## Background
Film and survey crews work from beaches, small boats and river banks. They walk in with their equipment, and the drone often has to come down on water. They need a six-rotor camera drone with inflatable arms that packs small and survives knocks. The operator owns its fleet, flies it and pays for its own repairs.

The maker is a small drone builder with a sewing bench and an electronics bench. Two people do the assembly. Tooling money covers small, simple moulds only. This is a middle-priced professional product, about 100 a year.

## Goals
- Hover for 30 minutes with the camera, at 14.4 V and about 300 W.
- Carry 0.4 kg of extra equipment, with full thrust at least 1.8 times the loaded weight.
- Keep the propellers out of an 80° wide picture when the camera looks ahead in level flight.
- Tilt the camera from straight down to 30° up, and hold the horizon through 40° of bank either way.
- Float with buoyancy of at least 1.5 times the loaded mass.
- Be ready to fly five minutes after unpacking, using an ordinary bicycle pump.
- Let the crew change a propeller with one hand tool, and a motor or an arm without soldering.
- Charge without opening the body.

## Constraints
- Mass up to 3 kg without the extra equipment.
- No more than 1.35 m across the turning propellers.
- Packs into 500 x 400 x 300 mm with the arms empty.
- Electronics housing to IP56; salt spray and wet landings are normal.
- Camera: 59 mm wide, 41 mm high, 21 mm deep, 75 g, with a 1/4-20 socket below and micro-USB in its side.
- Extra equipment mounts on four M3 threads on a 30.5 mm square.
- The air inlet takes a standard tyre-pump chuck.

**Design reasoning**

## What the brief loads

My first estimate of the mass is 2.2 kg. A sum of the parts may come nearer 2.5 kg, so I size for 2.5 kg, or 2.9 kg with extra equipment. Hover then takes 2.5 × 9.81 / 6 = 4.1 N a rotor. The loaded thrust target takes 1.8 × 2.9 × 9.81 / 6 = 8.5 N. I set the peak at 9.5 N.

Positions are from the arms' common centre, heights from the ground.

## Choices that set the layout

| Choice | Option | Result |
|---|---|---|
| Rotor spacing | Even, front arms 30° from the nose | Propeller 15° off the lens axis: fails |
| | **Front arms at 50°, then 90° and 147°** | Nearest propeller 49° off |
| Tube | 40 mm | Wrinkles at 2.3 N·m and floats 2.9 kg: fails both |
| | **51 mm** | 4.9 N·m, 4.7 kg |
| | 60 mm | Front and middle roots collide: 30 mm half width, 73 × tan 20° = 26.6 mm of room |
| Arm skin | One welded, coated tube | A leak scraps the load-carrying part |
| | **Woven sleeve over a bladder** | The bladder is replaced alone |
| Battery | 6 Ah, 86 Wh | 17 minutes at 300 W: fails |
| | **12 Ah, 173 Wh** | 30 minutes uses 87% |
| Body | Moulded shells | Moulds beyond the tooling money |
| | **Sintered shells** | No tooling |

Motors stand 460 mm out. Propellers are 276 mm across, so the span is 2 × (460 + 138) = 1,196 mm. Front and middle discs clear each other by 39 mm.

The six rotors' mean point lies 30 mm aft of the arms' centre. The battery therefore sits 43 mm aft, against the camera ahead of the nose.

## An arm made of air

Peak thrust bends the root by 9.5 N × 0.387 m = 3.7 N·m. At 200 kPa a 25 mm bore radius starts to wrinkle at π × p × r³ / 2 = 4.9 N·m. The margin is 1.3, and it is gone at 150 kPa.

There is no hinge at the root: the empty tube folds. A webbing hem sits in a groove of the root plug under an ear clamp, and takes the end force of 0.2 × π × 25² = 393 N, or 452 N at the relief valve's 2.3 bar. A pull test has to show that it holds. A key in the sleeve's slit sets the motor upright.

The plug has two lugs under the tray and one on the belly plate below. Lift pulls on the belly and pushes on the tray, with about 100 N in each (9.5 N × 410 mm / 38 mm).

One tyre valve feeds all six bladders through a manifold. Each arm has an isolating valve and a 2.3 bar relief valve. A seventh valve lets the air out.

## Turning and pointing

| Axis | Needs | Has |
|---|---|---|
| Rotor | 0.07 N·m hover, 0.17 peak at 7,000 rpm (estimates; the peak is within 6% of the motor's, so it is to be measured) | 0.13 N·m rated, 0.18 peak |
| Camera pitch | 14 N·mm: camera 0.73 N × 9.2 mm, shelf 0.18 N × 30 mm, cheek and screws about 2 N·mm | 40 N·mm rated |
| Camera roll | Under 1 N·mm with the camera held level (estimate) | 40 N·mm rated |

All three are direct drive, on the motors' own bearings. Hover needs 0.073 N·m × 481 rad/s × 6 = 211 W at the shafts, so 300 W allows 70% efficiency.

The roll axis is centred in the nose. The camera on one side balances the pitch motor and its arm on the other. Stop pins limit roll to ±45° and pitch to 95° down and 35° up, which protects the leads. Blades hinge on the hub and fold for packing.

## Keeping the electronics dry and cool

The body is 266 x 166 x 80 mm. A 3 mm sponge cord is squeezed to 2 mm between lid and tray, and the ten lid screws stand outside it. Arm cables enter through sealed glands, and a membrane evens out the pressure.

The speed controllers lie on an aluminium plate in the floor. Its 14 fins give 14 × 2 × 22 × 14 mm = 86 cm² to the outside air. The controllers' temperature in a full hover has yet to be measured.

The compass rides on a mast, 63 mm above the pack and its currents. The barometer shares that head, outside the body's shut-in air.

## Pieces at a hundred a year

| Pieces | Material | Process | What it asks of the shape |
|---|---|---|---|
| Tray, lid, mast head and cap | PA12 | Sintered, epoxy-sealed | 3.9 mm holes in the tray for the M3 lid screws, as the two shells may differ by 0.8 mm |
| Belly, root plugs, saddles | PA12 | Sintered | Undercuts are free |
| Sleeves, patches | Coated polyester | Cut flat, sewn | Each unrolls to a flat blank |
| Tip discs | Coated polyester | Formed over a pad | Shallow cup |
| Bladders | TPU | Cut film hose, moulded ends, welded | 1° draft on the ends |
| Blades | PA6-GF30 | Moulded, two hands | 1,200 a year carry a small mould |
| Hubs, motor plates, manifold, heat plate, roll arm, cheek, shelf | Aluminium 6061-T6 | Milled, anodised | Flat pieces |
| Pitch arm | Acetal | Milled | Light, far from the roll axis |
| Mast foot | Aluminium 6061-T6 | Turned | Round |
| Power board; deck | FR4; phenolic laminate | Etched; cut | Flat |
| Skid, battery and camera pads | Closed-cell foam | Cut | Flat |

Bought: motors, battery, speed controllers, radios, flight controller, valves, valve extension, hose, glands, plugs and the carbon mast tube.

## Wires, air lines and hands

Three phase wires run above each bladder to a keyed plug in the arm's root, which mates as the arm slides home. Camera leads pass through the gimbal motors' hollow shafts. A 6 x 4 mm hose feeds each arm.

Assembly order:
1. Build the arms, with their motors and bladders.
2. Fit glands, heat plate and manifold to the tray.
3. Slide on the arms, then fit the belly.
4. Fit power board, deck and battery.
5. Close the lid, which already carries mast and gimbal.
6. Fit the propellers, balanced on the bench.

A propeller comes off with one screw. For an arm, the belly's eight screws, the arm's two and a hose clip come out. For a motor, the arm comes off, three crimped contacts are released from its plug, and two cross screws free the motor.

## Verdicts

| Target | Verdict |
|---|---|
| 30 min at 14.4 V, 300 W | 150 of 173 Wh by calculation; to be tested |
| 0.4 kg, 1.8 times weight | 57 N / 28.4 N = 2.0, or about 1.9 with the load under the tail, where the rear rotors reach their peak first; to be tested |
| 80° clear picture | Met: 49° to the nearer side, where half the picture takes 40° |
| Camera range | Met: 95° down, 35° up, ±45° roll, for the 90°, 30° and ±40° asked |
| Buoyancy 1.5 | 6 × 0.79 L = 4.7 L, 1.6 times the estimated 2.9 kg; to be confirmed by weighing |
| Ready in 5 min | About 14 L of free air to pump (4.7 L at 3 bar absolute); to be tested |
| Repairs | Met: one-screw propeller, no soldering |
| Charging | Met: capped socket under the nose |
| 3 kg | 2.2 to 2.5 kg by estimate; to be weighed |
| 1.35 m span | Met: 1,196 mm |
| Packed size | To be tested |
| IP56 | To be tested |
| Knocks | Not shown: arms, gimbal and mast need drop tests |
| Salt spray and wet landings | Missed so far: the camera's splash cover and the body's immersion are still to be worked out |
| Camera and payload fittings | Met: 1/4-20 screw and micro-USB plug for the 59 x 41 x 21 mm camera, four M3 threads on a 30.5 mm square; equipment under the tail has 40 mm of height above the ground |
| Pump fitting | Met only with a 100 mm flexible valve extension, which isn't in the model yet and must be packed with the craft: the valve ends 130 - 103 = 27 mm behind the nose's edge, so the extension reaches 73 mm past it and bends clear. Without it only a straight chuck up to 20 mm across fits; an angled one meets the fins or the floor |
| 100 a year, middle price | No large moulds; not costed |

Weak spots, and five needs that are missed and must be met before release (the model has no pressure sensors in the arms, nothing that senses an open isolating valve and no splash cover on the camera, its body is sealed only with IP56 in mind, and the 90 A limit isn't set):
- The arm's margin depends on pressure, and the craft has no gauge, so the pump's gauge is read before each flight. A sensor in each arm's hose must make the flight controller refuse take-off at low pressure and land if it drops. That need is missed: still to be worked out are a tee in the 17 mm of free hose between valve and root plug, a sealed way for the leads into the body, and a plug that parts with the arm. A bending test has to set the limit.
- With the isolating valves open, one leak empties every arm and can drop the craft on someone. Before every flight they must be shut, which means tipping the craft up, and the seventh valve opened until its hiss ends: an arm left open goes flat, so each arm is then pressed by hand before take-off. This rests on the crew alone, so the hazard stays open: how the flight controller can refuse take-off with an isolating valve open must be worked out before release.
- Loaded and afloat, the waterline is about 39 mm up and the body's floor is at 40 mm. Waves will wet it, the charge socket and main switch below it sit in the water, and IP56 does not cover immersion. Salt water in the pack can start a fire, so the body must also pass an immersion test to IPX7. That need is missed so far: whether the sponge cords of lid and heat plate and the breather hold under water has to be tried.
- Camera and gimbal are not sealed. Salt spray is normal here, so the gimbal's sensor and windings are coated. The camera needs a splash cover, and that need is missed: its shape has to be worked out, and tried for balance, picture and full tilt, where the shelf passes close to the roll arm.
- Full throttle may draw 86 to 93 A for seconds, through a 90 A main plug. Before release the flight controller must cap the total at 90 A, a limit that isn't set yet, and the thrust left must be measured.
- With 0.4 kg on board, flight time drops to about 24 minutes.
- Tubes clear the ground by only 9 mm.
- Changing the battery means ten lid screws.

design.py (build123d, millimetres) builds the pieces and their assembly, and ends with product, the parts list, where each made piece names the folder of its shop programs. Its other words: bodies: what moves as one, the first standing still; joins: how the copies of a body hold; joints: a tree, each at 0 in the pose drawn; holds_by: the pair that keeps a setting, or hand, or load; stops: copies that meet at the end of a range; cables: drawn only; order: each copy with the way it comes from, and how far; show: about six seconds of the product at work; yearly: how many are made in a year; spec: the ratings, loads, sizes and flows of such a product; drives: what moves each axis; tools: tool points with their payload; balances: it walks, flies, swims or balances. Part 1 of 4:

FILE: design.py
"""Six-rotor camera drone with inflatable arms. The nose points to -y, the craft's left is +x."""
import math
from functools import cache

from build123d import *


# ---- Arms: angles from the nose toward the left; "r" is measured along an arm from the pod's centre
ARM_NAMES = ("front left", "middle left", "rear left", "rear right", "middle right", "front right")
LEFT_ARMS = (50, 90, 147)
ARMS = (*LEFT_ARMS, *(-a for a in reversed(LEFT_ARMS)))
AXIS_Z, TUBE_R, CLOTH = 34.5, 25.5, 0.5
BORE_R = TUBE_R - CLOTH
ROOT_R, MOTOR_R, TIP_R = 73, 460, 517
TIP_EDGE, TIP_DEPTH = 4, 12
SLEEVE_L = TIP_R - TIP_EDGE - ROOT_R
SEAM_ANGLE, LAP_FLAT, LAP_R, LAP_ANGLE = 12.5, 1.85, 22.5, 50  # the cloth starts this far from the underside and ends 10 past its start
LAP_AT = 30  # the seam starts here, so that the root opens like a cuff and its hem rides over the plug
PATCH_IN, PATCH_OUT, PATCH_ANGLE = 57, 47, 55
SADDLE_IN, SADDLE_OUT, SADDLE_T, SADDLE_UNDER = 45, 35, 1, 21.5  # inside the sleeve
MOUND_R, MOUND_TOP, MOUND_DRAFT, MOUND_HOLE = 14.7, 28.3, 15, (15.9, 45)  # its hole in the cloth: half length, half angle
PLATE_D, PLATE_FLATS, PLATE_T, PLATE_Z, PLATE_BORE, PLATE_SINK, PLATE_PLAY = 27, 23, 6, 22.5, 8, 3.2, 0.1  # motor plate
CROSS_SCREW_Y, CROSS_SCREW_Z = 14.8, 25
WIRE_D, WIRE_PITCH, WIRE_LEVEL, WIRE_EXIT = 1.8, 1.9, 22.8, -10.5  # phase wires of thin-wall 18 AWG run above the bladder
WIRE_WAY, WIRE_WAY_L, WIRE_WAY_END, WIRE_NOTCH_R = (7, 3.6), 12, -9, 2  # their way, which their crimped contacts pass one by one
PHASE_Z, PHASE_D, PHASE_FLAT, PHASE_NOSE, PHASE_TAIL, PHASE_FLANGE = 39.5, 8.4, 0.9, 8, 10, (12, 2.5)  # the arm's keyed plug points along the arm
PHASE_PIN, PHASE_PIN_R, PHASE_BARB, PHASE_SHELL_D, PHASE_GAP = (2, 5), 2, 0.7, 11, 0.5  # its contacts and latches, and its socket
HOLDER_D, HOLDER_T, HOLDER_PLAY = 14, 2.5, 0.25  # it floats in this eye of the root plug
PLUG_L, PLUG_WALL, PLUG_END, BARREL_L, NOSE_PLAY = 36, 1.5, 2, 19, 0.2  # root plug: a barrel, a ramp for the hem, and a nose in the bladder's cup
RING_L, RING_T, RIB_Y, PLUG_RIB = 10, 5, 7, 11  # its seat for the clamp, and its ribs
HEM_AT, HEM_W, HEM_T, HEM_PLAY = 2, 6, 2, 0.4  # webbing inside the sleeve's root, which lies in the plug's groove
LUG_L, LUG_Y, LUG_W, LUG_T, LUG_SCREW_R = 28, 10.5, 10, 4.5, 50  # its two upper lugs
TIE_Z, TIE_W, TIE_T, TIE_SCREW_R = 13, 14, 5, 64  # its lower lug
BAND_W, BAND_T, BAND_AT, BAND_R = 7, 0.6, 1.5, 25.3  # ear clamp, closed 0.2 into the cloth
BLADDER_R, FILM, BLADDER_DROP = 22.4, 0.15, 2.1  # slack size: air stretches it against the sleeve
CAP_T, CAP_DEPTH, CAP_EDGE, CAP_DRAFT, STEM_D, STEM_L = 0.7, 9, 3.5, 1, 8, 8
CUP_AT = PLUG_L + CAP_T - CAP_DEPTH
BLADDER_L = TIP_R - CLOTH - CAP_EDGE - ROOT_R - CUP_AT
HOSE_D, HOSE_BORE, AIR_Z = 6, 4, 26  # 6 x 4 air line
RELIEF_Y, RELIEF_L = 13.5, 14  # each bladder has its own relief valve
STEMS = [(0, AIR_Z - AXIS_Z), (RELIEF_Y, -BLADDER_DROP)]

# ---- Rotors
MOTOR_Z = AXIS_Z + PLATE_Z + PLATE_T
MOTOR_D, MOTOR_H, MOTOR_BASE_H, SHAFT_D = 25, 21.5, 3.5, 4
CAN_T, MAGNET_T, AIR_GAP, STACK_Z, STACK_L = 0.6, 1.2, 0.2, 5, 12  # a 21 x 12 stator
MAGNET_R = MOTOR_D / 2 - CAN_T - MAGNET_T
MOTOR_HOLES = [(r * math.cos(math.radians(a)), r * math.sin(math.radians(a))) for a, r in ((45, 8), (135, 9.5), (225, 8), (315, 9.5))]  # M3 on the 16 x 19 cross
BEARING_ZS = (1.5, 10.5)
HUB_L, HUB_W, HUB_T, HUB_GAP, HUB_CAP_T, HUB_BOSS_D = 42, 10, 2.5, 4.6, 2, 9
PIVOT_X, PIVOT_D = 16, 4.2
DOWEL_D, DOWEL_HOLE, DRIVE_PIN_L, DRIVE_PINS = 2.5, 2.48, 5, [(6, 0), (-6, 0)]  # the motor's propeller seat: two 2.6 holes 12 apart and M2.5 in the shaft
SHAFT_TOP, SHAFT_TAP_L = MOTOR_H + HUB_T - 0.3, 7
SHIM_D, SHIM_BORE, SHIM_T, EYE_T, EYE_D, EYE_BORE = 9, 4.3, 0.25, 3.6, 10, 4.4
WAVE_H = HUB_GAP - EYE_T - 2 * SHIM_T  # the wave washer is 0.85 high when free; it is drawn as a flat ring of its fitted height
BLADE_LAND, BLADE_CAMBER = 0.6, 0.035  # blunt edges
BLADE = [  # span from the pivot; leading edge y, z; trailing edge y, z; thickness
    (3, 3.4, 1.8, -3.4, 1.8, 3), (6, 4.4, 2, -4.8, 1.3, 3.1), (10, 7, 3.1, -9, -1.2, 3.2), (15, 10.5, 4.4, -14.6, -4.2, 3),
    (21, 12.8, 5.1, -18, -5.9, 2.7), (28, 13, 5, -17.8, -5.7, 2.5), (36, 11.6, 4.5, -16, -4.7, 2.3), (46, 9.6, 4.1, -13.7, -3.7, 2.1),
    (59, 7.8, 3.7, -11.5, -2.8, 1.9), (74, 6.7, 3.1, -9.5, -2.1, 1.6), (96, 5.9, 2.1, -6.7, -1.5, 1.3), (122, 5.2, 1, -3.7, -1.1, 1)]
ROOT_RIB = [(0, 9.8, EYE_T), (6.5, 8.4, EYE_T), (17, 2, 1.6)]  # span, width, thickness: the eye runs out into the blade
CHORD_STEPS = (0, 0.1, 0.3, 0.55, 0.8, 1)
FOLD_BACK, FOLD_AHEAD = 100, 126  # the blade meets the motor's bell and the hub cap

# ---- Pod
NOSE_Y, KNEE_Y, TAIL_Y, HALF_W, TAIL_HALF_W = -130, 82, 135.5, 83, 56.5
FLOOR_Z, SEAM_Z, SHOULDER_Z, TOP_Z, SEAM_GAP = 40, 53, 70, 120, 0.3
SIDE_LEAN, TAIL_LEAN, ROOF_FALL, ROOF_BLEND = 20.5, 13, 11.5, 100
WALL = 1.6
LEAD_IN, LEAD_IN_L, RIM_EDGE = 0.8, 2.5, 0.5  # on the lid's skirt and bosses, and on the tray's rim
RECESS_D, RECESS_LOW, RECESS_HIGH = 6, (70.5, 49), (54, 108.5)  # depth; half width and height of its two ends
TUNNEL_R = TUBE_R + 1
BAY_HALF, BAY_Z, PAD_Z = 25.8, 51, 59.5  # open bay under the pod and the pads above it
SEAL_Z, SEAL_CORD, GROOVE_W, GROOVE_D, RIM_HALF, RIM_T, LEDGE_T = 66, 3, 3.6, 2, 2.8, 3.2, 2.2  # sponge cord, squeezed by a third
BOSS_D, BOSS_INSET, INSERT_D, INSERT_L, INSERT_HOLE_L = 8, 5.4, 4, 6, 7.5  # M3 heat-set inserts
LID_SCREW_Z = 49
LID_HOLE, LID_CBORE = 3.9, 6.5  # wide hole and DIN 974 counterbore: the two sintered shells may differ by 0.8 from nose to tail
LID_SCREWS = [(s * x, y) for s in (1, -1) for x, y in (
    (52, NOSE_Y + RECESS_D + BOSS_INSET), (HALF_W - BOSS_INSET, NOSE_Y + RECESS_D + BOSS_INSET),
    (HALF_W - BOSS_INSET, 33), (HALF_W - BOSS_INSET, 60), (34, TAIL_Y - BOSS_INSET))]  # from below
GLAND_R, GLAND_THREAD, GLAND_HEAD, GLAND_L, GLAND_FLATS, GLAND_NUT = 61, 14, 3, 13, 18, (17, 3.5)  # the motor socket passes its hole
GLAND_SEAT_Z = 63  # above the arm's tunnel, so that a socket spanner takes the whole nut
BREATHER_AT, BREATHER_THREAD, BREATHER_L, BREATHER_FLATS = (0, -24), 6, 7, 11  # under the pod
O_RING, O_RING_SEAT = 1.5, (2, 1.1)  # cord, and its seat's width and depth: squeezed by 0.4, more than a sintered face strays
SWITCH_AT, CHARGE_AT = (65, -103.5), (-65, -103.5)  # under the nose's corners, with 38 of room for a finger and an angled plug
PANEL_THREAD, PANEL_L, PANEL_FLATS, PANEL_NUT, PORT_L, PORT_PLAY = 12, 18, 17, (14, 2.5), 3, 0.3
PAYLOAD_Y, PAYLOAD_HOLES = 110, 30.5  # four M3 on the 30.5 mm square under the tail
BELLY_T, BELLY_EDGE, BELLY_SINK, FINGER_D = 3, 5, 3.5, 32
BELLY_Z = TIE_Z - BELLY_T
SKID, SKID_HOLE = (22, 17, BELLY_Z), 8  # foam under each arm's root takes the landing
M3_CLEAR, M3_CBORE, M3_SINK, M25_CLEAR, M25_CBORE, M25_SINK = 3.4, 6.2, 6.7, 2.7, 5, 5.6

# ---- Air manifold
MANIFOLD_R, MANIFOLD_H, MANIFOLD_SCREW_R = 21, 12, 17
MANIFOLD_Z = AIR_Z - MANIFOLD_H / 2
MANIFOLD_SCREW_ANGLES, BELLY_SCREW_ANGLES = (27, -27), (118.5, -118.5)
AIRWAY, VALVE_THREAD, FILL_THREAD, CHAMBER_L = 2, 5, 8, 24
VALVE_THREAD_L, FITTING_THREAD_L, RUN_OUT = 5.5, 8, 1.5
STUD_FLATS, STUD_H, VALVE_L, VALVE_W, BARB_L = 8, 4, 21, 10, 10
KEY_R, KEY_D, KNOB_D, WING = 37, 6, 9, (2.5, 14, 10.5)
FORK_R, FORK, FORK_PLAY = 42, (2.5, 2.5), 0.2  # forks under the tray hold the swivelling valves knob down
FILL_D, FILL_BORE, FILL_L, FILL_FORK_R = 7.7, 4.5, 78, 62  # the tyre valve ends under the nose, where a straight chuck of 20 lines up
DUMP_ANGLE, DUMP_PIPE_L = 180, 35  # a seventh valve behind the belly lets the air out; it is reached from the tail
TAPS = [*[(a, 0) for a in ARMS], (DUMP_ANGLE, DUMP_PIPE_L)]  # angle, and distance from the manifold
VALVE_R = MANIFOLD_R + STUD_H
HOSE_START = VALVE_R + VALVE_L + 1
HOSE_L = ROOT_R + PLUG_L - HOSE_START

# ---- Electrics
HEAT_PLATE, HEAT_PLATE_Y, HEAT_PLATE_CORNER, HEAT_LAP, HEAT_TONGUE, HEAT_BLEND = (96, 36, 1.5), -90, 8, 5, (44, 19), 4.5
HEAT_CORD, HEAT_GROOVE, HEAT_RIM_H = 2, (2.6, 1.3), 1.5  # the plate is screwed down on a rim, and slides on a sponge cord as it warms
HEAT_EARS, HEAT_EAR_D, HEAT_TONGUE_SCREW = [(52.5, 0), (18, -22.5)], 7, (18, 22.5)
HEAT_SCREWS = [(s * x, y) for s in (1, -1) for x, y in (*HEAT_EARS, HEAT_TONGUE_SCREW)]
HEAT_Z, SHORT_INSERT_L, SHORT_INSERT_HOLE_L = FLOOR_Z + WALL + HEAT_RIM_H, 4, 5.5
FIN, FIN_COUNT, FIN_GAP = (1.2, 22, 14), 17, 4
ESC, ESC_Y, ESC_PITCH, ESC_PAD_T, ESC_PHASE_Y = (13, 27, 4.5), -93, 14.5, 0.5, -83
MR30, MR30_PITCH, MOTOR_SOCKET_H, MOTOR_PLUG_H = (11.6, 5.2), 3.5, 6, 8
WIRE_APEX_Z, WIRE_RUN_Z, WIRE_TURN = 92.6, 70, 12.3
ESC_XS = [k * ESC_PITCH for k in (2.5, 1.5, 0.5, -0.5, -1.5, -2.5)]
ESC_Z = HEAT_Z + HEAT_PLATE[2] + ESC_PAD_T
VIDEO, VIDEO_Y = (25, 19, 2.5), -64
BOARD, BOARD_Y, BOARD_Z, BOARD_CORNER, BOARD_TONGUE = (112, 53, 1.6), -80.5, 74, 3, (44, 11)
POSTS = [(x, y) for x in (52, -52) for y in (-103, -72)]
PLUG_POSTS = [(17, -48.5), (-17, -48.5)]  # they take the push on the main plug
XT30, OUTLET_Y, OUTLET_L, OUTLET_PLUG_L, ESC_LEAD_Y = (13.6, 5.2), -85, 12, 9.5, -113.6  # XT30 (2+2), lying on the board
OUTLET_PINS = [(-3.8, -2.5, 1.8), (1.2, -2.5, 1.8), (4.9, -1.5, 0.8), (4.9, -4, 0.8)]  # x, y and hole of return, supply, signal return and throttle
XT90, MAIN_PLUG_Y, MAIN_PITCH, MAIN_SOCKET_H, MAIN_PLUG_H = (21, 10), -49.5, 11, 17, 14
BOARD_HOLE, MAIN_PIN_HOLE, PLUG_GRIP = 3.2, 5, 0.04
BOARD_SOCKETS = {"flight": (-42, -58.5), "gimbal": (44, -58.5), "switch": (51, -87.5)}
SPACER_L, DECK, DECK_Y = 15, (112, 39, 1.5), -87.5
DECK_Z = BOARD_Z + BOARD[2] + SPACER_L
DECK_TOP = DECK_Z + DECK[2]
FC_SIZE, FC_HOLES, MOUNT_D, MOUNT_H, PCB_T, SOCKET_H = 36, 30.5, 4, 4, 1.6, 4.5  # the 30.5 mm board pattern
GIMBAL_BOARD_AT, COUPLER_AT = (34, DECK_Y), (-36, DECK_Y)
RECEIVER_AT, AERIAL_AT = (44, 58), (-50, 15)  # under the roof, above the pack and clear of the boards' copper
AERIAL_D, AERIAL_H, COAX_D = 22, 6.5, 1.8
BATTERY, BATTERY_Y, BATTERY_PAD_T, RIB_X, RIB_T = (46, 158, 46), 43, 2, 14, 2
RIB_WINDOW, RIB_WINDOW_YS = (26, 11), (74, 108)
CHARGE_PLUG, CHARGE_PLUG_Y, CHARGE_PLUG_Z = (*XT30, OUTLET_PLUG_L, 5), -12, 94
STRAP_Y, STRAP_W, STRAP_T, BRIDGE_T = 24, 20, 1.2, 5
STOP, STOP_PLAY, SIDE_STOP_YS = (7, 4), 0.8, (-18, 100)
BATTERY_Z = PAD_Z + BATTERY_PAD_T

# ---- Mast: satellite receiver, compass and barometer, away from the pack's current and outside the pod's shut-in air
MAST_AT, MAST_SEAT_Z, MAST_BOSS_Z = (-45, 102), 113.8, 110.3
FOOT_D, FOOT_H, FOOT_NECK_D, FOOT_NECK_H, FOOT_THREAD, FOOT_THREAD_L, FOOT_SOCKET_L = 9, 11, 4.8, 10, 5, 8, 12
FOOT_FLANGE = (11, 1.2)  # sunk in the roof, over the O-ring
ROD_D, ROD_BORE, ROD_SEAT_D, ROD_L = 3, 2, 3.1, 45
HEAD_D, HEAD_Z, HEAD_H, HEAD_EDGE, HEAD_WALL, HEAD_NECK_D, HEAD_NECK_H, HEAD_DISH_D = 34, 167, 14, 6.5, 1.2, 5.5, 6, 14
GNSS, GNSS_H, GNSS_SEAT, GNSS_POST, GNSS_LEAD_D = (18, 18, 2.5), 6.5, 3.5, (7, 3), 1.6
STATIC_PORT_R, STATIC_PORT_D, MEMBRANE = 7, 3, (6.4, 0.3)  # under the head: its 6 ml of air follow the outside within half a second
ROD_Z = MAST_SEAT_Z + FOOT_H + FOOT_NECK_H - FOOT_SOCKET_L

# ---- Gimbal
# The roll axis is centred in the nose, so that the camera on one side of it balances the pitch motor, its arm and the cheek on the other
GIMBAL_Z, PITCH_Y, PITCH_X = 84.5, -180, -35
GM_D, GM_L, GM_BASE_L, GM_BORE, GM_HOLE_R, GM_THREAD_L = 31, 15, 5, 4, 9, 4
DAMPER_T, DAMPER_LIP, DAMPER_D, DAMPER_HOLE, NOSE_PAD_T, NOSE_PAD_W = 1.5, 1.8, 8.5, 6, 3, 40  # lips as squeezed and as free
STAY_D, STAY_L, STAY_WASHER = 4, NOSE_PAD_T + 2 * DAMPER_T, (8, 2.7, 0.8)  # the screws clamp through these spacers
SEAL_SCREW, SEAL_SCREW_CORD = (2.5, 10, 5.5, 2), 0.8  # thread, length and head; an O-ring under each head closes the spacer's bore
ROLL_Y = NOSE_Y + RECESS_D - DAMPER_T
DISC_D, BAR_H, ROLL_ARM_T, PITCH_ARM_T, ARM_BLEND, REBATE = 32, 15, 6, 10, 3.5, 0.5
ROLL_ARM_L = PITCH_ARM_T - PITCH_X
PITCH_ARM_L = ROLL_Y - GM_L - ROLL_ARM_T + REBATE - PITCH_Y
ROLL_RANGE, PITCH_RANGE = (-45, 45), (-95, 35)
STOP_R, ROLL_PIN_L, ROLL_TAB_W, ROLL_LUG = 18.5, 20, 7, (4, 5)  # a pin under the roll motor meets two lugs on the lid
PITCH_PIN_ANGLE, PITCH_PIN_L, PITCH_PIN_IN, PITCH_PIN_HOLE, TRACK_D = 75, 24, 6.5, 2.45, 3  # a pin behind the pitch motor runs in a track of the cheek
EAR_R, EAR_ANGLE, EAR_D = 16.5, 123, 8  # the track ends in this ear
CORNER_SCREW_IN, CORNER_SCREW_Z, CORNER_TAP_L = 4, 4.2, 8  # from behind
DUCT_W, DUCT_D, DUCT_X = 4, 3.5, PITCH_X - 2  # cable duct on the hidden faces
BUSH_D, BUSH_GRIP, ROLL_BUSH_L = 5, 0.2, 2  # liners of the cable holes
ROLL_DUCT = [(0, 0), (-5, -5), (-11.5, -5), (-18, 0), (DUCT_X, 0)]
ROLL_SINK, PITCH_SINK, CHEEK_SINK = 3.5, 5.5, 6.5
CHEEK_T, CRADLE_W, CRADLE_DROP, SHELF_L, SHELF_T = 9, 22, 27, 73.5, 4.5
CHEEK_WEB, CHEEK_POCKET_D, IMU_POCKET, IMU_POCKET_AT, IMU_POCKET_R, IMU_AT = 5, 29, 18, (-5, -10), 3, (-3, -14.5)
CAMERA_PAD_FREE = 4  # foam, squeezed by a quarter
SHELF_SCREW_YS, SHELF_TAP_L = (-11, 1), 5  # from below
CAMERA, CAMERA_PAD_T, CAMERA_Y, CAMERA_FACE_T = (59, 21, 41), 3, -6.5, 1.5
CAMERA_X = CHEEK_T + CAMERA_PAD_T + CAMERA[0] / 2
USB_Y, USB_HEAD, USB_TONGUE = -9, (9, 6), (6.9, 1.8, 5.4)  # micro-USB in the camera's side
TRIPOD_D, TRIPOD_CLEAR, TRIPOD_HEAD = 6.35, 6.6, 12  # 1/4-20 camera screw
LENS_AT, LENS_D, LENS_L = (15, 28.5), 23, 7
BUTTON_X, BUTTON_D, MODE_BUTTON_Z, DISPLAY_Z, DISPLAY_W, DISPLAY_T = -15.5, 11, 10, 28, 19, 0.6
MICROPHONE_AT, MICROPHONE_R = (13, 9), 3
LAMP, LAMP_X, LAMP_Z = (3.5, 2, 0.4), -4, 35

UP, DOWN = (Align.CENTER, Align.CENTER, Align.MIN), (Align.CENTER, Align.CENTER, Align.MAX)
CUT = Mode.SUBTRACT


def tan(degrees):
    return math.tan(math.radians(degrees))


def polar(r, angle, side=0):
    """The point r along the line at that angle from the nose, and side to its left."""
    s, c = math.sin(math.radians(angle)), math.cos(math.radians(angle))
    return r * s + side * c, -r * c + side * s


def level(z):
    return Plane.XY.offset(z)


def across(angle, r, z=AXIS_Z):
    """The plane across an arm at r, looking outward, with its y up."""
    return Plane((*polar(r, angle), z), x_dir=(*polar(0, angle, 1), 0), z_dir=(*polar(1, angle), 0))


LUG_SCREWS = [polar(LUG_SCREW_R, a, s * LUG_Y) for a in ARMS for s in (1, -1)]
TIE_SCREWS = [polar(TIE_SCREW_R, a) for a in ARMS]
SKID_AT = [Location(at, a) for at, a in zip(TIE_SCREWS, ARMS)]
GLANDS = [polar(GLAND_R, a) for a in ARMS]
GLAND_Z = BAY_Z + PORT_PLAY + GLAND_HEAD
MOTOR_SOCKET_Z = GLAND_Z + GLAND_L
MANIFOLD_SCREWS = [polar(MANIFOLD_SCREW_R, a) for a in MANIFOLD_SCREW_ANGLES]
BELLY_SCREWS = [polar(MANIFOLD_SCREW_R, a) for a in BELLY_SCREW_ANGLES]
PAYLOAD_SCREWS = [(x * PAYLOAD_HOLES / 2, PAYLOAD_Y + y * PAYLOAD_HOLES / 2) for x in (1, -1) for y in (1, -1)]
FIN_XS = [k * (FIN[0] + FIN_GAP) for k in range(-(FIN_COUNT // 2), FIN_COUNT // 2 + 1) if abs(k) > 1]  # the middle three make way for the fill valve and its chuck
DIAMOND = [polar(GM_HOLE_R, a) for a in (0, 90, 180, 270)]
SQUARE = [polar(GM_HOLE_R, a) for a in (45, 135, 225, 315)]
FC_MOUNTS = [(x * FC_HOLES / 2, y * FC_HOLES / 2) for x in (1, -1) for y in (1, -1)]
CORNER_SCREWS = [(CORNER_SCREW_IN - ROLL_ARM_L, s * CORNER_SCREW_Z) for s in (1, -1)]
ROLL_PIN, PITCH_PIN = polar(STOP_R, 0), polar(STOP_R, -PITCH_PIN_ANGLE)
ROLL_LUGS = [polar(STOP_R, end + math.copysign(2 * math.degrees(math.asin((DOWEL_D + ROLL_LUG[0]) / 4 / STOP_R)), end)) for end in ROLL_RANGE]
TRACK_ENDS = [PITCH_PIN_ANGLE + end - math.copysign(math.degrees((DUCT_W - DOWEL_D) / 2 / STOP_R), end) for end in PITCH_RANGE]
TRAY_PORTS = [*[(at, GLAND_Z, GLAND_THREAD, GLAND_SEAT_Z - GLAND_Z) for at in GLANDS], (BREATHER_AT, BAY_Z, BREATHER_THREAD, PORT_L),
              *[(at, FLOOR_Z, PANEL_THREAD, PORT_L) for at in (SWITCH_AT, CHARGE_AT)]]  # place, seat, thread, length
FORKS = [*[(a, FORK_R + more, VALVE_W, FLOOR_Z if more else BAY_Z) for a, more in TAPS], (0, FILL_FORK_R, FILL_D, FLOOR_Z)]  # angle, place, what it holds, root
MANIFOLD_PORTS = [(0, FILL_THREAD, 7, FITTING_THREAD_L + RUN_OUT, CHAMBER_L),
                  *[(a, VALVE_THREAD, 4.2, VALVE_THREAD_L + RUN_OUT, VALVE_THREAD_L + 2 * RUN_OUT) for a, _ in TAPS]]  # angle, thread, tap drill, tapped and drilled depth


# ================================================================ pod
def pod_outline(inset=0, z=SHOULDER_Z, nose=NOSE_Y):
    """The pod's six corners at height z."""
    rise, cut = z - SHOULDER_Z, (HALF_W - TAIL_HALF_W) / (TAIL_Y - KNEE_Y)
    half, tail = HALF_W - inset - rise * tan(SIDE_LEAN), TAIL_Y - inset - rise * tan(TAIL_LEAN)
    knee = KNEE_Y - inset * math.tan(math.atan(cut) / 2)
    left = [(half, nose + inset), (half, knee), (half - (tail - knee) * cut, tail)]
    return left + [(-x, y) for x, y in reversed(left)]


def star_outline(half, reach):
    """Six spokes of that half width, one along each arm."""
    points = []
    for a, b in zip(ARMS, (*ARMS[1:], ARMS[0])):
        gap = (b - a) % 360
        points += [polar(reach, a, -half), polar(reach, a, half)] if half / tan(gap / 2) < reach else [polar(reach, a, -half)]
        points.append(polar(half / math.sin(math.radians(gap / 2)), a + gap / 2))
    return points


@cache
def seal_face(grow=0):
    """What the lid seal encloses: it follows the wall and passes inside each screw."""
    with BuildSketch() as line:
        Polygon(*pod_outline(WALL + SEAM_GAP + RIM_HALF, nose=NOSE_Y + RECESS_D), align=None)
        with Locations(*LID_SCREWS):
            Circle(BOSS_D / 2 + SEAM_GAP + RIM_HALF, mode=CUT)
        fillet(line.vertices(), RIM_HALF + 1.5)
        if grow:
            offset(amount=grow)
    return line.sketch


def seal_prism(grow, z0, z1):
    return extrude(Pos(0, 0, z0) * seal_face(grow), z1 - z0, dir=(0, 0, 1), mode=Mode.PRIVATE)


def nose_recess(grow=0):
    with BuildPart() as recess:
        (x0, z0), (x1, z1) = RECESS_LOW, RECESS_HIGH
        with BuildSketch(Plane.XZ.offset(-NOSE_Y)):
            Polygon((x0 + grow, z0), (x1 + grow, z1 + grow), (-x1 - grow, z1 + grow), (-x0 - grow, z0), align=None)
        extrude(amount=-RECESS_D - grow)
    return recess.part


def tunnels(radius, start):
    with BuildPart() as tubes:
        for a in ARMS:
            with BuildSketch(across(a, start)):
                Circle(radius)
            extrude(amount=TAIL_Y)
    return tubes.part


def hood(inset):
    """The lid's faceted body: an upright band, leaning sides and tail, and a roof that falls behind the knee."""
    top, knee = TOP_Z - inset, pod_outline(inset)[1][1]
    with BuildPart() as body:
        for z in (SHOULDER_Z, top + 1):
            with BuildSketch(level(z)):
                Polygon(*pod_outline(inset, z), align=None)
        loft(ruled=True)
        with BuildSketch(level(SEAM_Z + SEAM_GAP)):
            Polygon(*pod_outline(inset), align=None)
        extrude(amount=SHOULDER_Z - SEAM_Z - SEAM_GAP)
        with BuildSketch(Plane.YZ) as side:
            Polygon((2 * NOSE_Y, 0), (2 * TAIL_Y, 0), (2 * TAIL_Y, top - (2 * TAIL_Y - knee) * tan(ROOF_FALL)), (knee, top), (2 * NOSE_Y, top), align=None)
            fillet(side.vertices().sort_by(Axis.X)[2], ROOF_BLEND - inset)
        extrude(amount=2 * HALF_W, both=True, mode=Mode.INTERSECT)
    return body.part


def make_lid():
    skin = hood(0)
    with BuildPart() as room:
        add(hood(WALL))
        add(nose_recess(WALL), mode=CUT)
        with BuildSketch(level(SEAL_Z)):  # the ledge that presses the seal
            Polygon(*pod_outline(), align=None)
            add(seal_face(-RIM_HALF), mode=CUT)
        extrude(amount=LEDGE_T, mode=CUT)
        with Locations((0, NOSE_Y + RECESS_D, SEAL_Z)):  # pad behind the roll motor
            Box(NOSE_PAD_W, NOSE_PAD_T, RECESS_HIGH[1] + WALL - SEAL_Z, align=(Align.CENTER, Align.MIN, Align.MIN), mode=CUT)
        with Locations((*MAST_AT, MAST_BOSS_Z)):
            Cylinder(FOOT_FLANGE[0] / 2 + 2, TOP_Z - MAST_BOSS_Z, align=UP, mode=CUT)
    with BuildPart() as lid:
        add(skin)
        add(room.part, mode=CUT)
        add(nose_recess(), mode=CUT)
        for z, inset in ((SEAM_Z + SEAM_GAP, WALL - LEAD_IN), (SEAM_Z + SEAM_GAP + LEAD_IN_L, WALL)):
            with BuildSketch(level(z)):
                Polygon(*pod_outline(inset, nose=NOSE_Y + RECESS_D), align=None)
        loft(ruled=True, mode=CUT)
        with Locations(*[(x, y, SEAM_Z + LEAD_IN_L) for x, y in LID_SCREWS]):
            Cylinder(BOSS_D / 2, SEAL_Z - SEAM_Z - LEAD_IN_L, align=UP)
            Cone(BOSS_D / 2 - LEAD_IN, BOSS_D / 2, LEAD_IN_L, align=DOWN)
        with Locations(*[(x, y, SEAM_Z) for x, y in LID_SCREWS]):
            Cylinder(INSERT_D / 2, INSERT_HOLE_L, align=UP, mode=CUT)
        add(tunnels(TUNNEL_R, ROOT_R), mode=CUT)
        nose = Plane((0, NOSE_Y + RECESS_D, GIMBAL_Z), x_dir=(1, 0, 0), z_dir=(0, -1, 0))
        with BuildSketch(nose):
            with Locations(*ROLL_LUGS):
                Circle(ROLL_LUG[0] / 2)
        extrude(amount=ROLL_LUG[1])
        with BuildSketch(nose):
            with Locations((0, 0), *DIAMOND):  # four dampers and the cable grommet
                Circle(DAMPER_HOLE / 2)
        extrude(amount=-NOSE_PAD_T, mode=CUT)
        with Locations((*MAST_AT, MAST_SEAT_Z)):
            Cylinder(FOOT_FLANGE[0] / 2 + 0.3, TOP_Z - MAST_SEAT_Z, align=UP, mode=CUT)
            Cylinder(FOOT_THREAD / 2 + O_RING_SEAT[0], O_RING_SEAT[1], align=DOWN, mode=CUT)
            Cylinder(FOOT_THREAD / 2 + 0.1, MAST_SEAT_Z - MAST_BOSS_Z, align=DOWN, mode=CUT)
    return lid.part


def heat_ring(inset):
    """The heat plate's edge without its ears, moved in by inset."""
    with BuildSketch() as edge:
        with Locations((0, HEAT_PLATE_Y)):
            RectangleRounded(HEAT_PLATE[0] - 2 * inset, HEAT_PLATE[1] - 2 * inset, HEAT_PLATE_CORNER - inset)
    return edge.sketch


def make_tray():
    floor = FLOOR_Z + WALL
    end, side = [(size + STOP[1]) / 2 + STOP_PLAY for size in (BATTERY[1], BATTERY[0])]
    with BuildPart() as room:  # the dry room and all in it
        add(seal_prism(RIM_HALF - WALL, floor, SEAL_Z - RIM_T))
        with BuildSketch(level(floor)):
            Polygon(*pod_outline(WALL), align=None)
            with Locations(*LID_SCREWS):
                Circle(LID_CBORE / 2 + WALL, mode=CUT)
        extrude(amount=SEAM_Z - WALL - floor)
        with Locations((0, 0, -WALL)):
            add(nose_recess(WALL), mode=CUT)
        add(tunnels(TUNNEL_R + WALL, ROOT_R - WALL), mode=CUT)
        with BuildSketch(level(FLOOR_Z)):
            Polygon(*star_outline(BAY_HALF + WALL, ROOT_R + WALL), align=None)
        extrude(amount=BAY_Z + WALL - FLOOR_Z, mode=CUT)
    with BuildPart() as rim:
        add(seal_prism(RIM_HALF, SEAM_Z, SEAL_Z))
        chamfer(rim.edges().group_by(Axis.Z)[-1], RIM_EDGE)
    with BuildPart() as tray:
        with BuildSketch(level(FLOOR_Z)):
            Polygon(*pod_outline(), align=None)
        extrude(amount=SEAM_Z - FLOOR_Z)
        chamfer(tray.edges().group_by(Axis.Z)[0], 0.8)
        add(rim.part)
        add(room.part, mode=CUT)
        add(seal_prism(-RIM_HALF, SEAL_Z - RIM_T, SEAL_Z), mode=CUT)
        with BuildSketch(level(SEAL_Z)):
            add(seal_face(GROOVE_W / 2))
            add(seal_face(-GROOVE_W / 2), mode=CUT)
        extrude(amount=-GROOVE_D, mode=CUT)
        with BuildSketch(level(BAY_Z)):  # pads for the arm screws and the cable glands
            with Locations(*LUG_SCREWS):
                Circle(BOSS_D / 2)
        extrude(amount=PAD_Z - BAY_Z)
        with Locations(*[(x, y, BAY_Z) for x, y in GLANDS]):
            Cylinder(GLAND_FLATS / 2 + 2.9, GLAND_Z + WALL - BAY_Z, align=UP)
            Cylinder(GLAND_FLATS / 2 + WALL, GLAND_SEAT_Z - BAY_Z, align=UP)
        with BuildSketch(level(floor)):  # battery bed
            with Locations((RIB_X, BATTERY_Y), (-RIB_X, BATTERY_Y)):
                Rectangle(RIB_T, BATTERY[1] + 2 * RIB_T)
            with Locations((RIB_X, STRAP_Y), (-RIB_X, STRAP_Y)):
                Rectangle(BRIDGE_T, STRAP_W + 10)
        extrude(amount=PAD_Z - floor)
        with BuildSketch(Plane.YZ):
            with Locations(*[(y, (floor + PAD_Z) / 2) for y in RIB_WINDOW_YS]):
                SlotOverall(*RIB_WINDOW)
        extrude(amount=RIB_X + RIB_T, both=True, mode=CUT)
        with Locations(*[(x, BATTERY_Y + y, floor) for x in (RIB_X, -RIB_X) for y in (end, -end)]):  # battery stops
            Box(*STOP, BATTERY_Z + 6 - floor, align=UP)
        with Locations(*[(x, y, floor) for x in (side, -side) for y in SIDE_STOP_YS]):
            Box(STOP[1], STOP[0], BATTERY_Z + 9 - floor, align=UP)
        with Locations((0, STRAP_Y, PAD_Z - 4)):
            Box(2 * RIB_X + BRIDGE_T, STRAP_W + 1.5, STRAP_T + 0.6, align=Align.CENTER, mode=CUT)
        with Locations(*[(x, y, floor) for x, y in POSTS + PLUG_POSTS]):
            Cylinder(BOSS_D / 2 - 0.3, BOARD_Z - floor, align=UP)
        with Locations((*SWITCH_AT, FLOOR_Z), (*CHARGE_AT, FLOOR_Z)):
            Cylinder(PANEL_THREAD / 2 + 3.6, PORT_L + PANEL_NUT[1], align=UP)
        with BuildSketch(level(FLOOR_Z + PORT_L)):  # pockets that keep their nuts from turning
            with Locations(SWITCH_AT, CHARGE_AT):
                RegularPolygon((PANEL_NUT[0] + PORT_PLAY) / 2, 6, major_radius=False)
        extrude(amount=PANEL_NUT[1], mode=CUT)
        with Locations(*[(x, y, FLOOR_Z) for x, y in PAYLOAD_SCREWS]):
            Cylinder(BOSS_D / 2, INSERT_HOLE_L + WALL, align=UP)
            Cylinder(INSERT_D / 2, INSERT_HOLE_L, align=UP, mode=CUT)
        with Locations((*BREATHER_AT, BAY_Z)):
            Cylinder(BREATHER_THREAD / 2 + 3.6, PORT_L, align=UP)
        add(nose_recess(), mode=CUT)
        add(tunnels(TUNNEL_R, ROOT_R), mode=CUT)
        with BuildSketch(level(FLOOR_Z)):
            Polygon(*star_outline(BAY_HALF, ROOT_R), align=None)
        extrude(amount=BAY_Z - FLOOR_Z, mode=CUT)
        with Locations(*[(x, y, MANIFOLD_Z + MANIFOLD_H) for x, y in MANIFOLD_SCREWS + BELLY_SCREWS]):
            Cylinder(BOSS_D / 2, BAY_Z - MANIFOLD_Z - MANIFOLD_H, align=UP)
            Cylinder(INSERT_D / 2, INSERT_HOLE_L, align=UP, mode=CUT)
        for angle, r, size, root in FORKS:
            with BuildSketch(across(angle, r, AIR_Z - size / 2)):
                Rectangle(size + 2 * FORK[0], size + FORK[0], align=(Align.CENTER, Align.MIN))
                Rectangle(size, root - AIR_Z + size / 2, align=(Align.CENTER, Align.MIN))
                Rectangle(size + 2 * FORK_PLAY, size + FORK_PLAY, align=(Align.CENTER, Align.MIN), mode=CUT)
                Trapezoid(size + 2 * (FORK_PLAY + LEAD_IN), LEAD_IN_L, 60, align=(Align.CENTER, Align.MIN), mode=CUT)
            extrude(amount=FORK[1])
        with Locations(*[(x, y, BAY_Z) for x, y in LUG_SCREWS]):
            Cylinder(INSERT_D / 2, PAD_Z - BAY_Z - 1.2, align=UP, mode=CUT)
        with Locations(*[(x, y, BOARD_Z) for x, y in POSTS + PLUG_POSTS]):
            Cylinder(INSERT_D / 2, INSERT_HOLE_L, align=DOWN, mode=CUT)
        with Locations(*[(x, y, FLOOR_Z) for x, y in LID_SCREWS]):
            Cylinder(LID_CBORE / 2, LID_SCREW_Z - FLOOR_Z, align=UP, mode=CUT)
            Cylinder(LID_HOLE / 2, SEAM_Z - FLOOR_Z, align=UP, mode=CUT)
        for at, z, d, depth in TRAY_PORTS:
            with Locations((*at, z)):
                Cylinder((d + PORT_PLAY) / 2, depth, align=UP, mode=CUT)
                Cylinder(d / 2 + O_RING_SEAT[0], O_RING_SEAT[1], align=UP, mode=CUT)
        with BuildSketch(level(BAY_Z)):  # pockets that keep the glands from turning
            with Locations(*[Location(at, a) for at, a in zip(GLANDS, ARMS)]):
                RegularPolygon((GLAND_FLATS + PORT_PLAY) / 2, 6, major_radius=False, rotation=30)
        extrude(amount=GLAND_Z - BAY_Z, mode=CUT)
        with BuildSketch(level(floor)):  # the heat plate's rim, with its groove and blind bosses, and the window for its fins
            add(heat_ring(0))
        extrude(amount=HEAT_RIM_H)
        with Locations(*[(x, y + HEAT_PLATE_Y, HEAT_Z) for x, y in HEAT_SCREWS]):
            Cylinder(BOSS_D / 2, SHORT_INSERT_HOLE_L + WALL, align=DOWN)
            Cylinder(INSERT_D / 2, SHORT_INSERT_HOLE_L, align=DOWN, mode=CUT)
        with BuildSketch(level(HEAT_Z)):
            add(heat_ring((HEAT_LAP - HEAT_GROOVE[0]) / 2))
            add(heat_ring((HEAT_LAP + HEAT_GROOVE[0]) / 2), mode=CUT)
        extrude(amount=-HEAT_GROOVE[1], mode=CUT)
        with BuildSketch(level(HEAT_Z)):
            add(heat_ring(HEAT_LAP))
        extrude(amount=FLOOR_Z - HEAT_Z, mode=CUT)
    return tray.part


def make_cord_seal(face, cord):
    path = face.wire()
    with BuildPart() as seal:
        with BuildSketch(Plane(path @ 0, z_dir=path % 0)):
            Circle(cord / 2)
        sweep(path=path)
    return seal.part


def make_belly():
    """Ties the arm roots together below the tray, so that lift pulls on it and pushes on the tray; it carries the skid pads and guards the valves."""
    with BuildPart() as belly:
        with BuildSketch(level(BELLY_Z)):
            Polygon(*TIE_SCREWS, align=None)
            offset(amount=BELLY_EDGE)
            with Locations(*SKID_AT):
                RectangleRounded(*SKID[:2], 3)
            with Locations(*[polar(KEY_R, a) for a in ARMS]):  # room for finger and thumb at each valve's wing
                Circle(FINGER_D / 2, mode=CUT)
        extrude(amount=BELLY_T)
        with Locations(*[(x, y, BELLY_Z) for x, y in BELLY_SCREWS]):
            Cylinder(M3_CBORE / 2 + 1.2, MANIFOLD_Z - BELLY_Z, align=UP)
            Cylinder(M3_CBORE / 2, BELLY_SINK, align=UP, mode=CUT)
            Cylinder(M3_CLEAR / 2, MANIFOLD_Z - BELLY_Z, align=UP, mode=CUT)
        with Locations(*[(x, y, BELLY_Z) for x, y in TIE_SCREWS]):
            Cone(M3_SINK / 2, M3_CLEAR / 2, (M3_SINK - M3_CLEAR) / 2, align=UP, mode=CUT)
            Cylinder(M3_CLEAR / 2, BELLY_T, align=UP, mode=CUT)
    return belly.part


def make_skid_pad():
    with BuildPart() as pad:
        with BuildSketch():
            RectangleRounded(*SKID[:2], 3)
            Circle(SKID_HOLE / 2, mode=CUT)
        extrude(amount=SKID[2])
    return pad.part


def tongued_outline(size, corner, tongue, blend):
    """A plate with a tongue on its rear edge."""
    with BuildSketch() as plate:
        RectangleRounded(*size[:2], corner)
        with Locations((0, size[1] / 2)):
            Rectangle(*tongue, align=(Align.CENTER, Align.MIN))
        fillet([v for v in plate.vertices() if abs(abs(v.X) - tongue[0] / 2) < 0.01], blend)
    return plate.sketch


def heat_plate_outline():
    """With an ear for a screw at each end and two in front."""
    (end_x, _), (front_x, front_y) = HEAT_EARS
    with BuildSketch() as plate:
        add(tongued_outline(HEAT_PLATE, HEAT_PLATE_CORNER, HEAT_TONGUE, HEAT_BLEND))
        SlotCenterToCenter(2 * end_x, HEAT_EAR_D)
        with Locations((front_x, front_y / 2), (-front_x, front_y / 2)):
            SlotCenterToCenter(-front_y, HEAT_EAR_D, rotation=90)
        fillet([v for v in plate.vertices() if abs(abs(v.X) - HEAT_PLATE[0] / 2) < 0.01 and abs(v.Y) < HEAT_EAR_D
                or abs(v.Y + HEAT_PLATE[1] / 2) < 0.01 and abs(abs(v.X) - front_x) < HEAT_EAR_D], HEAT_BLEND)
    return plate.sketch


def board_outline():
    return tongued_outline(BOARD, BOARD_CORNER, BOARD_TONGUE, BOARD_CORNER)


def make_heat_plate():
    with BuildPart() as plate:  # the speed controllers lie over its fins, the video transmitter on its tongue
        extrude(heat_plate_outline(), HEAT_PLATE[2])
        with Locations(*HEAT_SCREWS):
            Hole(M3_CLEAR / 2)
        with Locations(*[(x, 0) for x in FIN_XS]):
            Box(*FIN, align=DOWN)
    return plate.part


def make_deck():
    with BuildPart() as deck:  # laminate plate for the bought boards
        with BuildSketch():
            RectangleRounded(*DECK[:2], BOARD_CORNER)
            with Locations(*[(x, y - DECK_Y) for x, y in POSTS]):
                Circle(M3_CLEAR / 2, mode=CUT)
            with Locations(*FC_MOUNTS):
                Circle(MOUNT_D / 2, mode=CUT)
            Circle(FC_HOLES / 2 - 3, mode=CUT)
        extrude(amount=DECK[2])
    return deck.part


def make_power_board():
    with BuildPart() as board:
        with BuildSketch():
            add(board_outline())
            with Locations(*[(x, y - BOARD_Y) for x, y in POSTS + PLUG_POSTS]):
                Circle(BOARD_HOLE / 2, mode=CUT)
            with Locations(*[(s * MAIN_PITCH / 2, MAIN_PLUG_Y - BOARD_Y) for s in (1, -1)]):
                Circle(MAIN_PIN_HOLE / 2, mode=CUT)
            for dx, dy, hole in OUTLET_PINS:
                with Locations(*[(x + dx, OUTLET_Y + dy - BOARD_Y) for x in ESC_XS]):
                    Circle(hole / 2, mode=CUT)
        extrude(amount=BOARD[2])
    return board.part


def make_battery_pad():
    with BuildPart() as pad:
        with BuildSketch():
            RectangleRounded(2 * RIB_X + 8, BATTERY[1] - 2, 3)
        extrude(amount=BATTERY_PAD_T)
    return pad.part


# ================================================================ arms (x along the arm, origin on its axis)
def band(radius, thickness, start, end, centre=(0, 0)):
    """Part of a ring in an arm's section, between two angles from its underside."""
    inner, outer = [[Vector(centre) + Vector(polar(r, a)) for a in (start, (start + end) / 2, end)] for r in (radius, radius + thickness)]
    with BuildSketch() as part:
        with BuildLine():
            ThreePointArc(*outer)
            Line(outer[-1], inner[-1])
            ThreePointArc(*reversed(inner))
            Line(inner[0], outer[0])
        make_face()
    return part.sketch


def mound_rim(count):
    """The oval hole for the mound as it is cut in the flat cloth: distances along the arm, and angles from its top."""
    return [(MOUND_HOLE[0] * math.cos(2 * math.pi * k / count), MOUND_HOLE[1] * math.sin(2 * math.pi * k / count)) for k in range(count)]


def mound_hole():
    """That hole, square to the rolled cloth."""
    steps = 24
    with BuildPart() as hole:
        for z in (TUBE_R / 2, TUBE_R + 2):
            with BuildSketch(level(z)):
                with BuildLine():
                    add(Edge.make_spline([Vector(x, z * tan(a)) for x, a in mound_rim(steps)], periodic=True, parameters=list(range(steps + 1))))
                make_face()
        loft(ruled=True)
    return hole.part


def make_sleeve():
    """Woven polyester with a lap seam along its underside. The lap ends in a bar tack short of the root, which leaves a slit for the plug's key and for the hem to open."""
    with BuildPart() as sleeve:
        with BuildSketch(Plane.YZ):
            add(band(BORE_R, CLOTH, SEAM_ANGLE, 360 - SEAM_ANGLE))
        extrude(amount=SLEEVE_L)
        with BuildSketch(Plane.YZ.offset(LAP_AT)):
            Polygon(*[polar(r, -SEAM_ANGLE, side) for r, side in ((TUBE_R, 0), (TUBE_R, LAP_FLAT), (BORE_R, LAP_FLAT), (BORE_R, 0))], align=None)
            add(band(LAP_R, CLOTH, -SEAM_ANGLE, LAP_ANGLE - SEAM_ANGLE, polar(BORE_R - LAP_R, -SEAM_ANGLE, LAP_FLAT)))
        extrude(amount=SLEEVE_L - LAP_AT)
        with Locations((MOTOR_R - ROOT_R, 0)):
            add(mound_hole(), mode=CUT)
    return sleeve.part


def make_root_hem():
    with BuildPart() as hem:
        with BuildSketch(Plane.YZ):
            add(band(BORE_R - HEM_T, HEM_T, SEAM_ANGLE, 360 - SEAM_ANGLE))
        extrude(amount=HEM_W)
    return hem.part


def rounded_end(radius, depth, edge, draft=0):
    """A drum on z = 0 whose top edge is rounded."""
    with BuildPart() as drum:
        with BuildSketch(Plane.XZ) as half:
            Polygon((0, 0), (radius, 0), (radius - depth * tan(draft), depth), (0, depth), align=None)
            fillet(half.vertices().group_by(Axis.Y)[-1].sort_by(Axis.X)[-1], edge)
        revolve(axis=Axis.Z)
    return drum.part


def make_tip_disc():
    with BuildPart() as disc:  # its rim is sewn into the sleeve
        add(rounded_end(BORE_R, TIP_DEPTH, TIP_EDGE))
        add(rounded_end(BORE_R - CLOTH, TIP_DEPTH - CLOTH, TIP_EDGE - CLOTH), mode=CUT)
    return disc.part


def plate_outline(grow=0):
    with BuildSketch() as plate:
        Circle(PLATE_D / 2 + grow)
        Rectangle(2 * PLATE_D, PLATE_FLATS + 2 * grow, mode=Mode.INTERSECT)
    return plate.sketch


def make_motor_plate():
    """The motor is screwed down on this metal, and comes off with it after two cross screws; its flats take the torque."""
    with BuildPart() as plate:
        with BuildSketch():
            add(plate_outline())
            with Locations((WIRE_WAY_END, 0)):
                RectangleRounded(PLATE_D / 2, WIRE_WAY[0], WIRE_NOTCH_R, align=(Align.MAX, Align.CENTER), mode=CUT)
            Circle(PLATE_BORE / 2, mode=CUT)
        extrude(amount=PLATE_T)
        with Locations(*[Location((x, y, 0), (180, 0, 0)) for x, y in MOTOR_HOLES]):
            CounterBoreHole(M3_CLEAR / 2, M3_CBORE / 2, PLATE_SINK)
        with Locations((0, 0, CROSS_SCREW_Z - PLATE_Z)):
            Cylinder(2.5 / 2, PLATE_FLATS, rotation=(90, 0, 0), mode=CUT)
    return plate.part

def make_saddle():
    """Bonded inside the sleeve, where the bladder presses it on the cloth; only its mound stands out. The origin is on the arm's axis."""
    foot, inner, way_floor = TUBE_R / 2, BORE_R - SADDLE_T, SADDLE_UNDER - SADDLE_T
    with BuildPart() as saddle:
        with Locations((0, 0, foot)):
            Cone(MOUND_R + (MOUND_TOP - foot) * tan(MOUND_DRAFT), MOUND_R, MOUND_TOP - foot, align=UP)
        with BuildSketch(Plane.YZ):
            Circle(inner)
            Rectangle(2 * TUBE_R, 2 * SADDLE_UNDER, mode=Mode.INTERSECT)
        extrude(amount=SADDLE_IN, both=True, mode=CUT)
        with BuildSketch(Plane.YZ.offset(-SADDLE_IN)):
            add(band(inner, SADDLE_T, 180 - PATCH_ANGLE, 180 + PATCH_ANGLE))
        extrude(amount=SADDLE_IN + SADDLE_OUT)
        with Locations((WIRE_WAY_END + SADDLE_T, 0, way_floor)):  # floor of the wires' way, which keeps the bladder out of it
            Box(MOUND_HOLE[0] + WIRE_WAY_END + SADDLE_T, WIRE_WAY[0] + 2 * SADDLE_T, 2 * SADDLE_T, align=(Align.MAX, Align.CENTER, Align.MIN))
        with Locations((WIRE_WAY_END, 0, SADDLE_UNDER)):
            Box(WIRE_WAY_L, *WIRE_WAY, align=(Align.MAX, Align.CENTER, Align.MIN), mode=CUT)
        with BuildSketch(level(PLATE_Z)):
            add(plate_outline(PLATE_PLAY))
        extrude(amount=PLATE_T, mode=CUT)
        with Locations(*[Location((0, s * CROSS_SCREW_Y, CROSS_SCREW_Z), (-90 * s, 0, 0)) for s in (1, -1)]):
            Cylinder(M25_SINK / 2, 3, align=UP, mode=CUT)
            Cone(M25_CLEAR / 2, M25_SINK / 2, (M25_SINK - M25_CLEAR) / 2, align=DOWN, mode=CUT)
            Cylinder(M25_CLEAR / 2, CROSS_SCREW_Y, align=DOWN, mode=CUT)
    return saddle.part


def make_patch():
    with BuildPart() as patch:  # doubles the cloth round the mound's hole; it is sewn on all over while the sleeve is still flat
        with BuildSketch(Plane.YZ.offset(-PATCH_IN)):
            add(band(TUBE_R, CLOTH, 180 - PATCH_ANGLE, 180 + PATCH_ANGLE))
        extrude(amount=PATCH_IN + PATCH_OUT)
        add(mound_hole(), mode=CUT)
    return patch.part


def keyed(d):
    """A round with one flat."""
    with BuildSketch() as face:
        Circle(d / 2)
        with Locations((d / 2 - PHASE_FLAT, 0)):
            Rectangle(d, d, align=(Align.MIN, Align.CENTER), mode=CUT)
    return face.sketch


def plug_hull(wall, end):
    """The root plug's barrel, ramp and nose, less a wall."""
    nose, ramp_end = BLADDER_R - FILM - CAP_T - NOSE_PLAY - wall, CUP_AT - 0.5
    with BuildPart() as hull:
        for x, z, radius in ((0, 0, BORE_R - wall), (BARREL_L, 0, BORE_R - wall), (ramp_end, -BLADDER_DROP, nose)):
            with BuildSketch(Plane.YZ.offset(x)):
                with Locations((0, z)):
                    Circle(radius)
        loft(ruled=True)
        with Locations(Plane.YZ.offset(ramp_end) * Pos(0, -BLADDER_DROP)):
            add(rounded_end(nose, PLUG_L - end - ramp_end, CAP_EDGE - wall))
    return hull.part


def make_root_plug():
    """The clamp keeps the sleeve's hem in its groove, and its key sets the rotor upright; two lugs are screwed under the tray and one on the belly."""
    r, lug_top, tie, tie_x = BORE_R, BAY_Z - AXIS_Z, TIE_Z - AXIS_Z, TIE_SCREW_R - ROOT_R
    near, far = HEM_AT - HEM_PLAY, HEM_AT + HEM_W
    with BuildPart() as room:
        add(plug_hull(PLUG_WALL, PLUG_END))
        with BuildSketch():  # the thick ring under the clamp
            Polygon((0, r - RING_T), (far + 1, r - RING_T), (far + 1 + RING_T, r), (0, r), align=None)
        revolve(axis=Axis.X, mode=CUT)
        with Locations(*[(PLUG_L - PLUG_END - PLUG_RIB, y) for y in (RIB_Y, -RIB_Y)]):  # ribs behind the wall that the bladder presses on
            Box(PLUG_L, PLUG_WALL, 2 * r, align=(Align.MIN, Align.CENTER, Align.CENTER), mode=CUT)
    with BuildPart() as plug:
        add(plug_hull(0, 0))
        add(room.part, mode=CUT)
        with BuildSketch():
            with Locations((near, r - HEM_T)):
                Rectangle(far - near, 2 * HEM_T, align=Align.MIN)
        revolve(axis=Axis.X, mode=CUT)
        with BuildSketch(Plane.YZ):  # key
            add(band(r - HEM_T, BAND_R - r + HEM_T, -SEAM_ANGLE, SEAM_ANGLE))
        extrude(amount=RING_L - HEM_PLAY)
        with BuildSketch(Plane.YZ):  # eye for the phase plug
            with Locations((0, PHASE_Z - AXIS_Z)):
                Circle(HOLDER_D / 2)
                Rectangle(HOLDER_D, BAY_Z - PHASE_Z, align=(Align.CENTER, Align.MIN))
                add(keyed(PHASE_D + 2 * HOLDER_PLAY), mode=CUT)
        extrude(amount=HOLDER_T)
        with BuildSketch(level(lug_top)) as lugs:
            with Locations((-LUG_L / 2, LUG_Y), (-LUG_L / 2, -LUG_Y)):
                Rectangle(LUG_L, LUG_W)
            fillet(lugs.vertices().group_by(Axis.X)[0], 3)
            Rectangle(far, 2 * LUG_Y + LUG_W, align=(Align.MIN, Align.CENTER))
            with Locations(*[(LUG_SCREW_R - ROOT_R, y) for y in (LUG_Y, -LUG_Y)]):
                Circle(M3_CLEAR / 2, mode=CUT)
        extrude(amount=-LUG_T)
        with BuildSketch(level(tie)):
            with Locations((tie_x, 0)):
                Circle(TIE_W / 2)
                Rectangle(far - tie_x, TIE_W, align=(Align.MIN, Align.CENTER))
                Circle(INSERT_D / 2, mode=CUT)
        extrude(amount=TIE_T)
        with BuildSketch(Plane.YZ.offset(PLUG_L)):
            with Locations(*STEMS):
                Circle(STEM_D / 2 + 0.3)
        extrude(amount=-PLUG_END, mode=CUT)
        with Locations((CUP_AT - 1, 0, r)):  # window for the wires
            Box(WIRE_WAY_L, WIRE_WAY[0], r, align=(Align.MAX, Align.CENTER, Align.CENTER), mode=CUT)
    return plug.part


def make_bladder():
    with BuildPart() as tube:  # thin-walled urethane hose
        with BuildSketch(Plane.YZ):
            Circle(BLADDER_R)
            Circle(BLADDER_R - FILM, mode=CUT)
        extrude(amount=BLADDER_L)
    return tube.part


def make_bladder_cap():
    with BuildPart() as cap:  # welded into the bladder's tip first, on a mandrel that reaches through the open tube
        add(rounded_end(BLADDER_R - FILM, CAP_DEPTH, CAP_EDGE + 0.5, CAP_DRAFT))
        add(rounded_end(BLADDER_R - FILM - CAP_T, CAP_DEPTH - CAP_T, CAP_EDGE + 0.5 - CAP_T, CAP_DRAFT), mode=CUT)
    return cap.part


def make_bladder_stem():
    """The cup at the root, with sockets for the hose and the relief valve. Its hollow faces out, so that a ring mandrel backs the closing weld; in use the plug's nose fills it."""
    with BuildPart() as stem:
        add(make_bladder_cap())
        with Locations(*[(y, z + BLADDER_DROP, CAP_DEPTH - CAP_T) for y, z in STEMS]):
            Cone(STEM_D / 2 - STEM_L * tan(CAP_DRAFT / 2), STEM_D / 2, STEM_L, align=DOWN)
            Cone(HOSE_D / 2 + STEM_L * tan(CAP_DRAFT / 2), HOSE_D / 2, STEM_L, align=DOWN, mode=CUT)
            Cylinder(HOSE_BORE / 2, CAP_T, align=UP, mode=CUT)
    return stem.part


def manifold_plan():
    """One face for each valve and one, at the front, for the fill valve."""
    faces = sorted(port[0] % 360 for port in MANIFOLD_PORTS)
    gaps = [(a, (b - a) % 360) for a, b in zip(faces, (*faces[1:], 0))]
    with BuildSketch() as plan:
        Polygon(*[polar(MANIFOLD_R / math.cos(math.radians(gap / 2)), a + gap / 2) for a, gap in gaps], align=None)
        fillet(plan.vertices(), 2)
    return plan.sketch


def make_manifold():
    with BuildPart() as block:
        extrude(manifold_plan(), MANIFOLD_H)
        with Locations(*MANIFOLD_SCREWS, *BELLY_SCREWS):
            Hole(M3_CLEAR / 2)
        for angle, thread, core, tapped, drilled in MANIFOLD_PORTS:  # the fill valve's core hole runs on as the chamber
            with Locations(across(angle, MANIFOLD_R, AIR_Z - MANIFOLD_Z)):
                Cylinder(thread / 2, tapped, align=DOWN, mode=CUT)
                Cylinder(core / 2, drilled, align=DOWN, mode=CUT)
                Cylinder(AIRWAY / 2, MANIFOLD_R - 2, align=DOWN, mode=CUT)
                with Locations((0, 0, -drilled)):  # the drill's point
                    Cone(0, core / 2, core / 2 * tan(31), align=DOWN, mode=CUT)
    return block.part


# ================================================================ propellers
def hub_outline():
    with BuildSketch() as bar:
        SlotOverall(HUB_L, HUB_W)
    return bar.sketch


def make_hub():
    with BuildPart() as hub:
        extrude(hub_outline(), HUB_T)
        with Locations((PIVOT_X, 0), (-PIVOT_X, 0)):
            Cylinder(PIVOT_D / 2, HUB_T + HUB_GAP, align=UP)  # the blades turn on these posts
        chamfer(hub.edges().group_by(Axis.Z)[-1], 0.2)
        with Locations((PIVOT_X, 0), (-PIVOT_X, 0)):
            Cylinder(2.5 / 2, HUB_T + HUB_GAP, align=UP, mode=CUT)
        with Locations(*DRIVE_PINS):
            Hole(DOWEL_HOLE / 2)
        Hole(SHAFT_D / 2)
    return hub.part


def make_hub_cap():
    with BuildPart() as cap:
        extrude(hub_outline(), HUB_CAP_T)
        Cylinder(HUB_BOSS_D / 2, HUB_GAP, align=DOWN)  # the hub screw clamps the whole propeller through this boss
        with Locations((PIVOT_X, 0, HUB_CAP_T), (-PIVOT_X, 0, HUB_CAP_T)):
            CounterSinkHole(M25_CLEAR / 2, M25_SINK / 2, counter_sink_angle=90)
        Hole(M25_CLEAR / 2)
    return cap.part


def blade_line(row, side):
    """Points from the leading to the trailing edge of a section: 1 its back, -1 its face, 0 its mean line."""
    span, y0, z0, y1, z1, thick = row
    camber = BLADE_CAMBER * (y0 - y1) * min((span - BLADE[0][0]) / 12, 1)
    points = []
    for t in CHORD_STEPS:
        swell = 2.6 * math.sqrt(t) * (1 - t)
        z = z0 + (z1 - z0) * t + 4 * camber * t * (1 - t) + side * (BLADE_LAND + (thick - BLADE_LAND) * swell) / 2
        points.append((y0 + (y1 - y0) * t, z))
    return points


def chord_curve(points):
    return Edge.make_spline([Vector(p) for p in points], parameters=list(CHORD_STEPS))
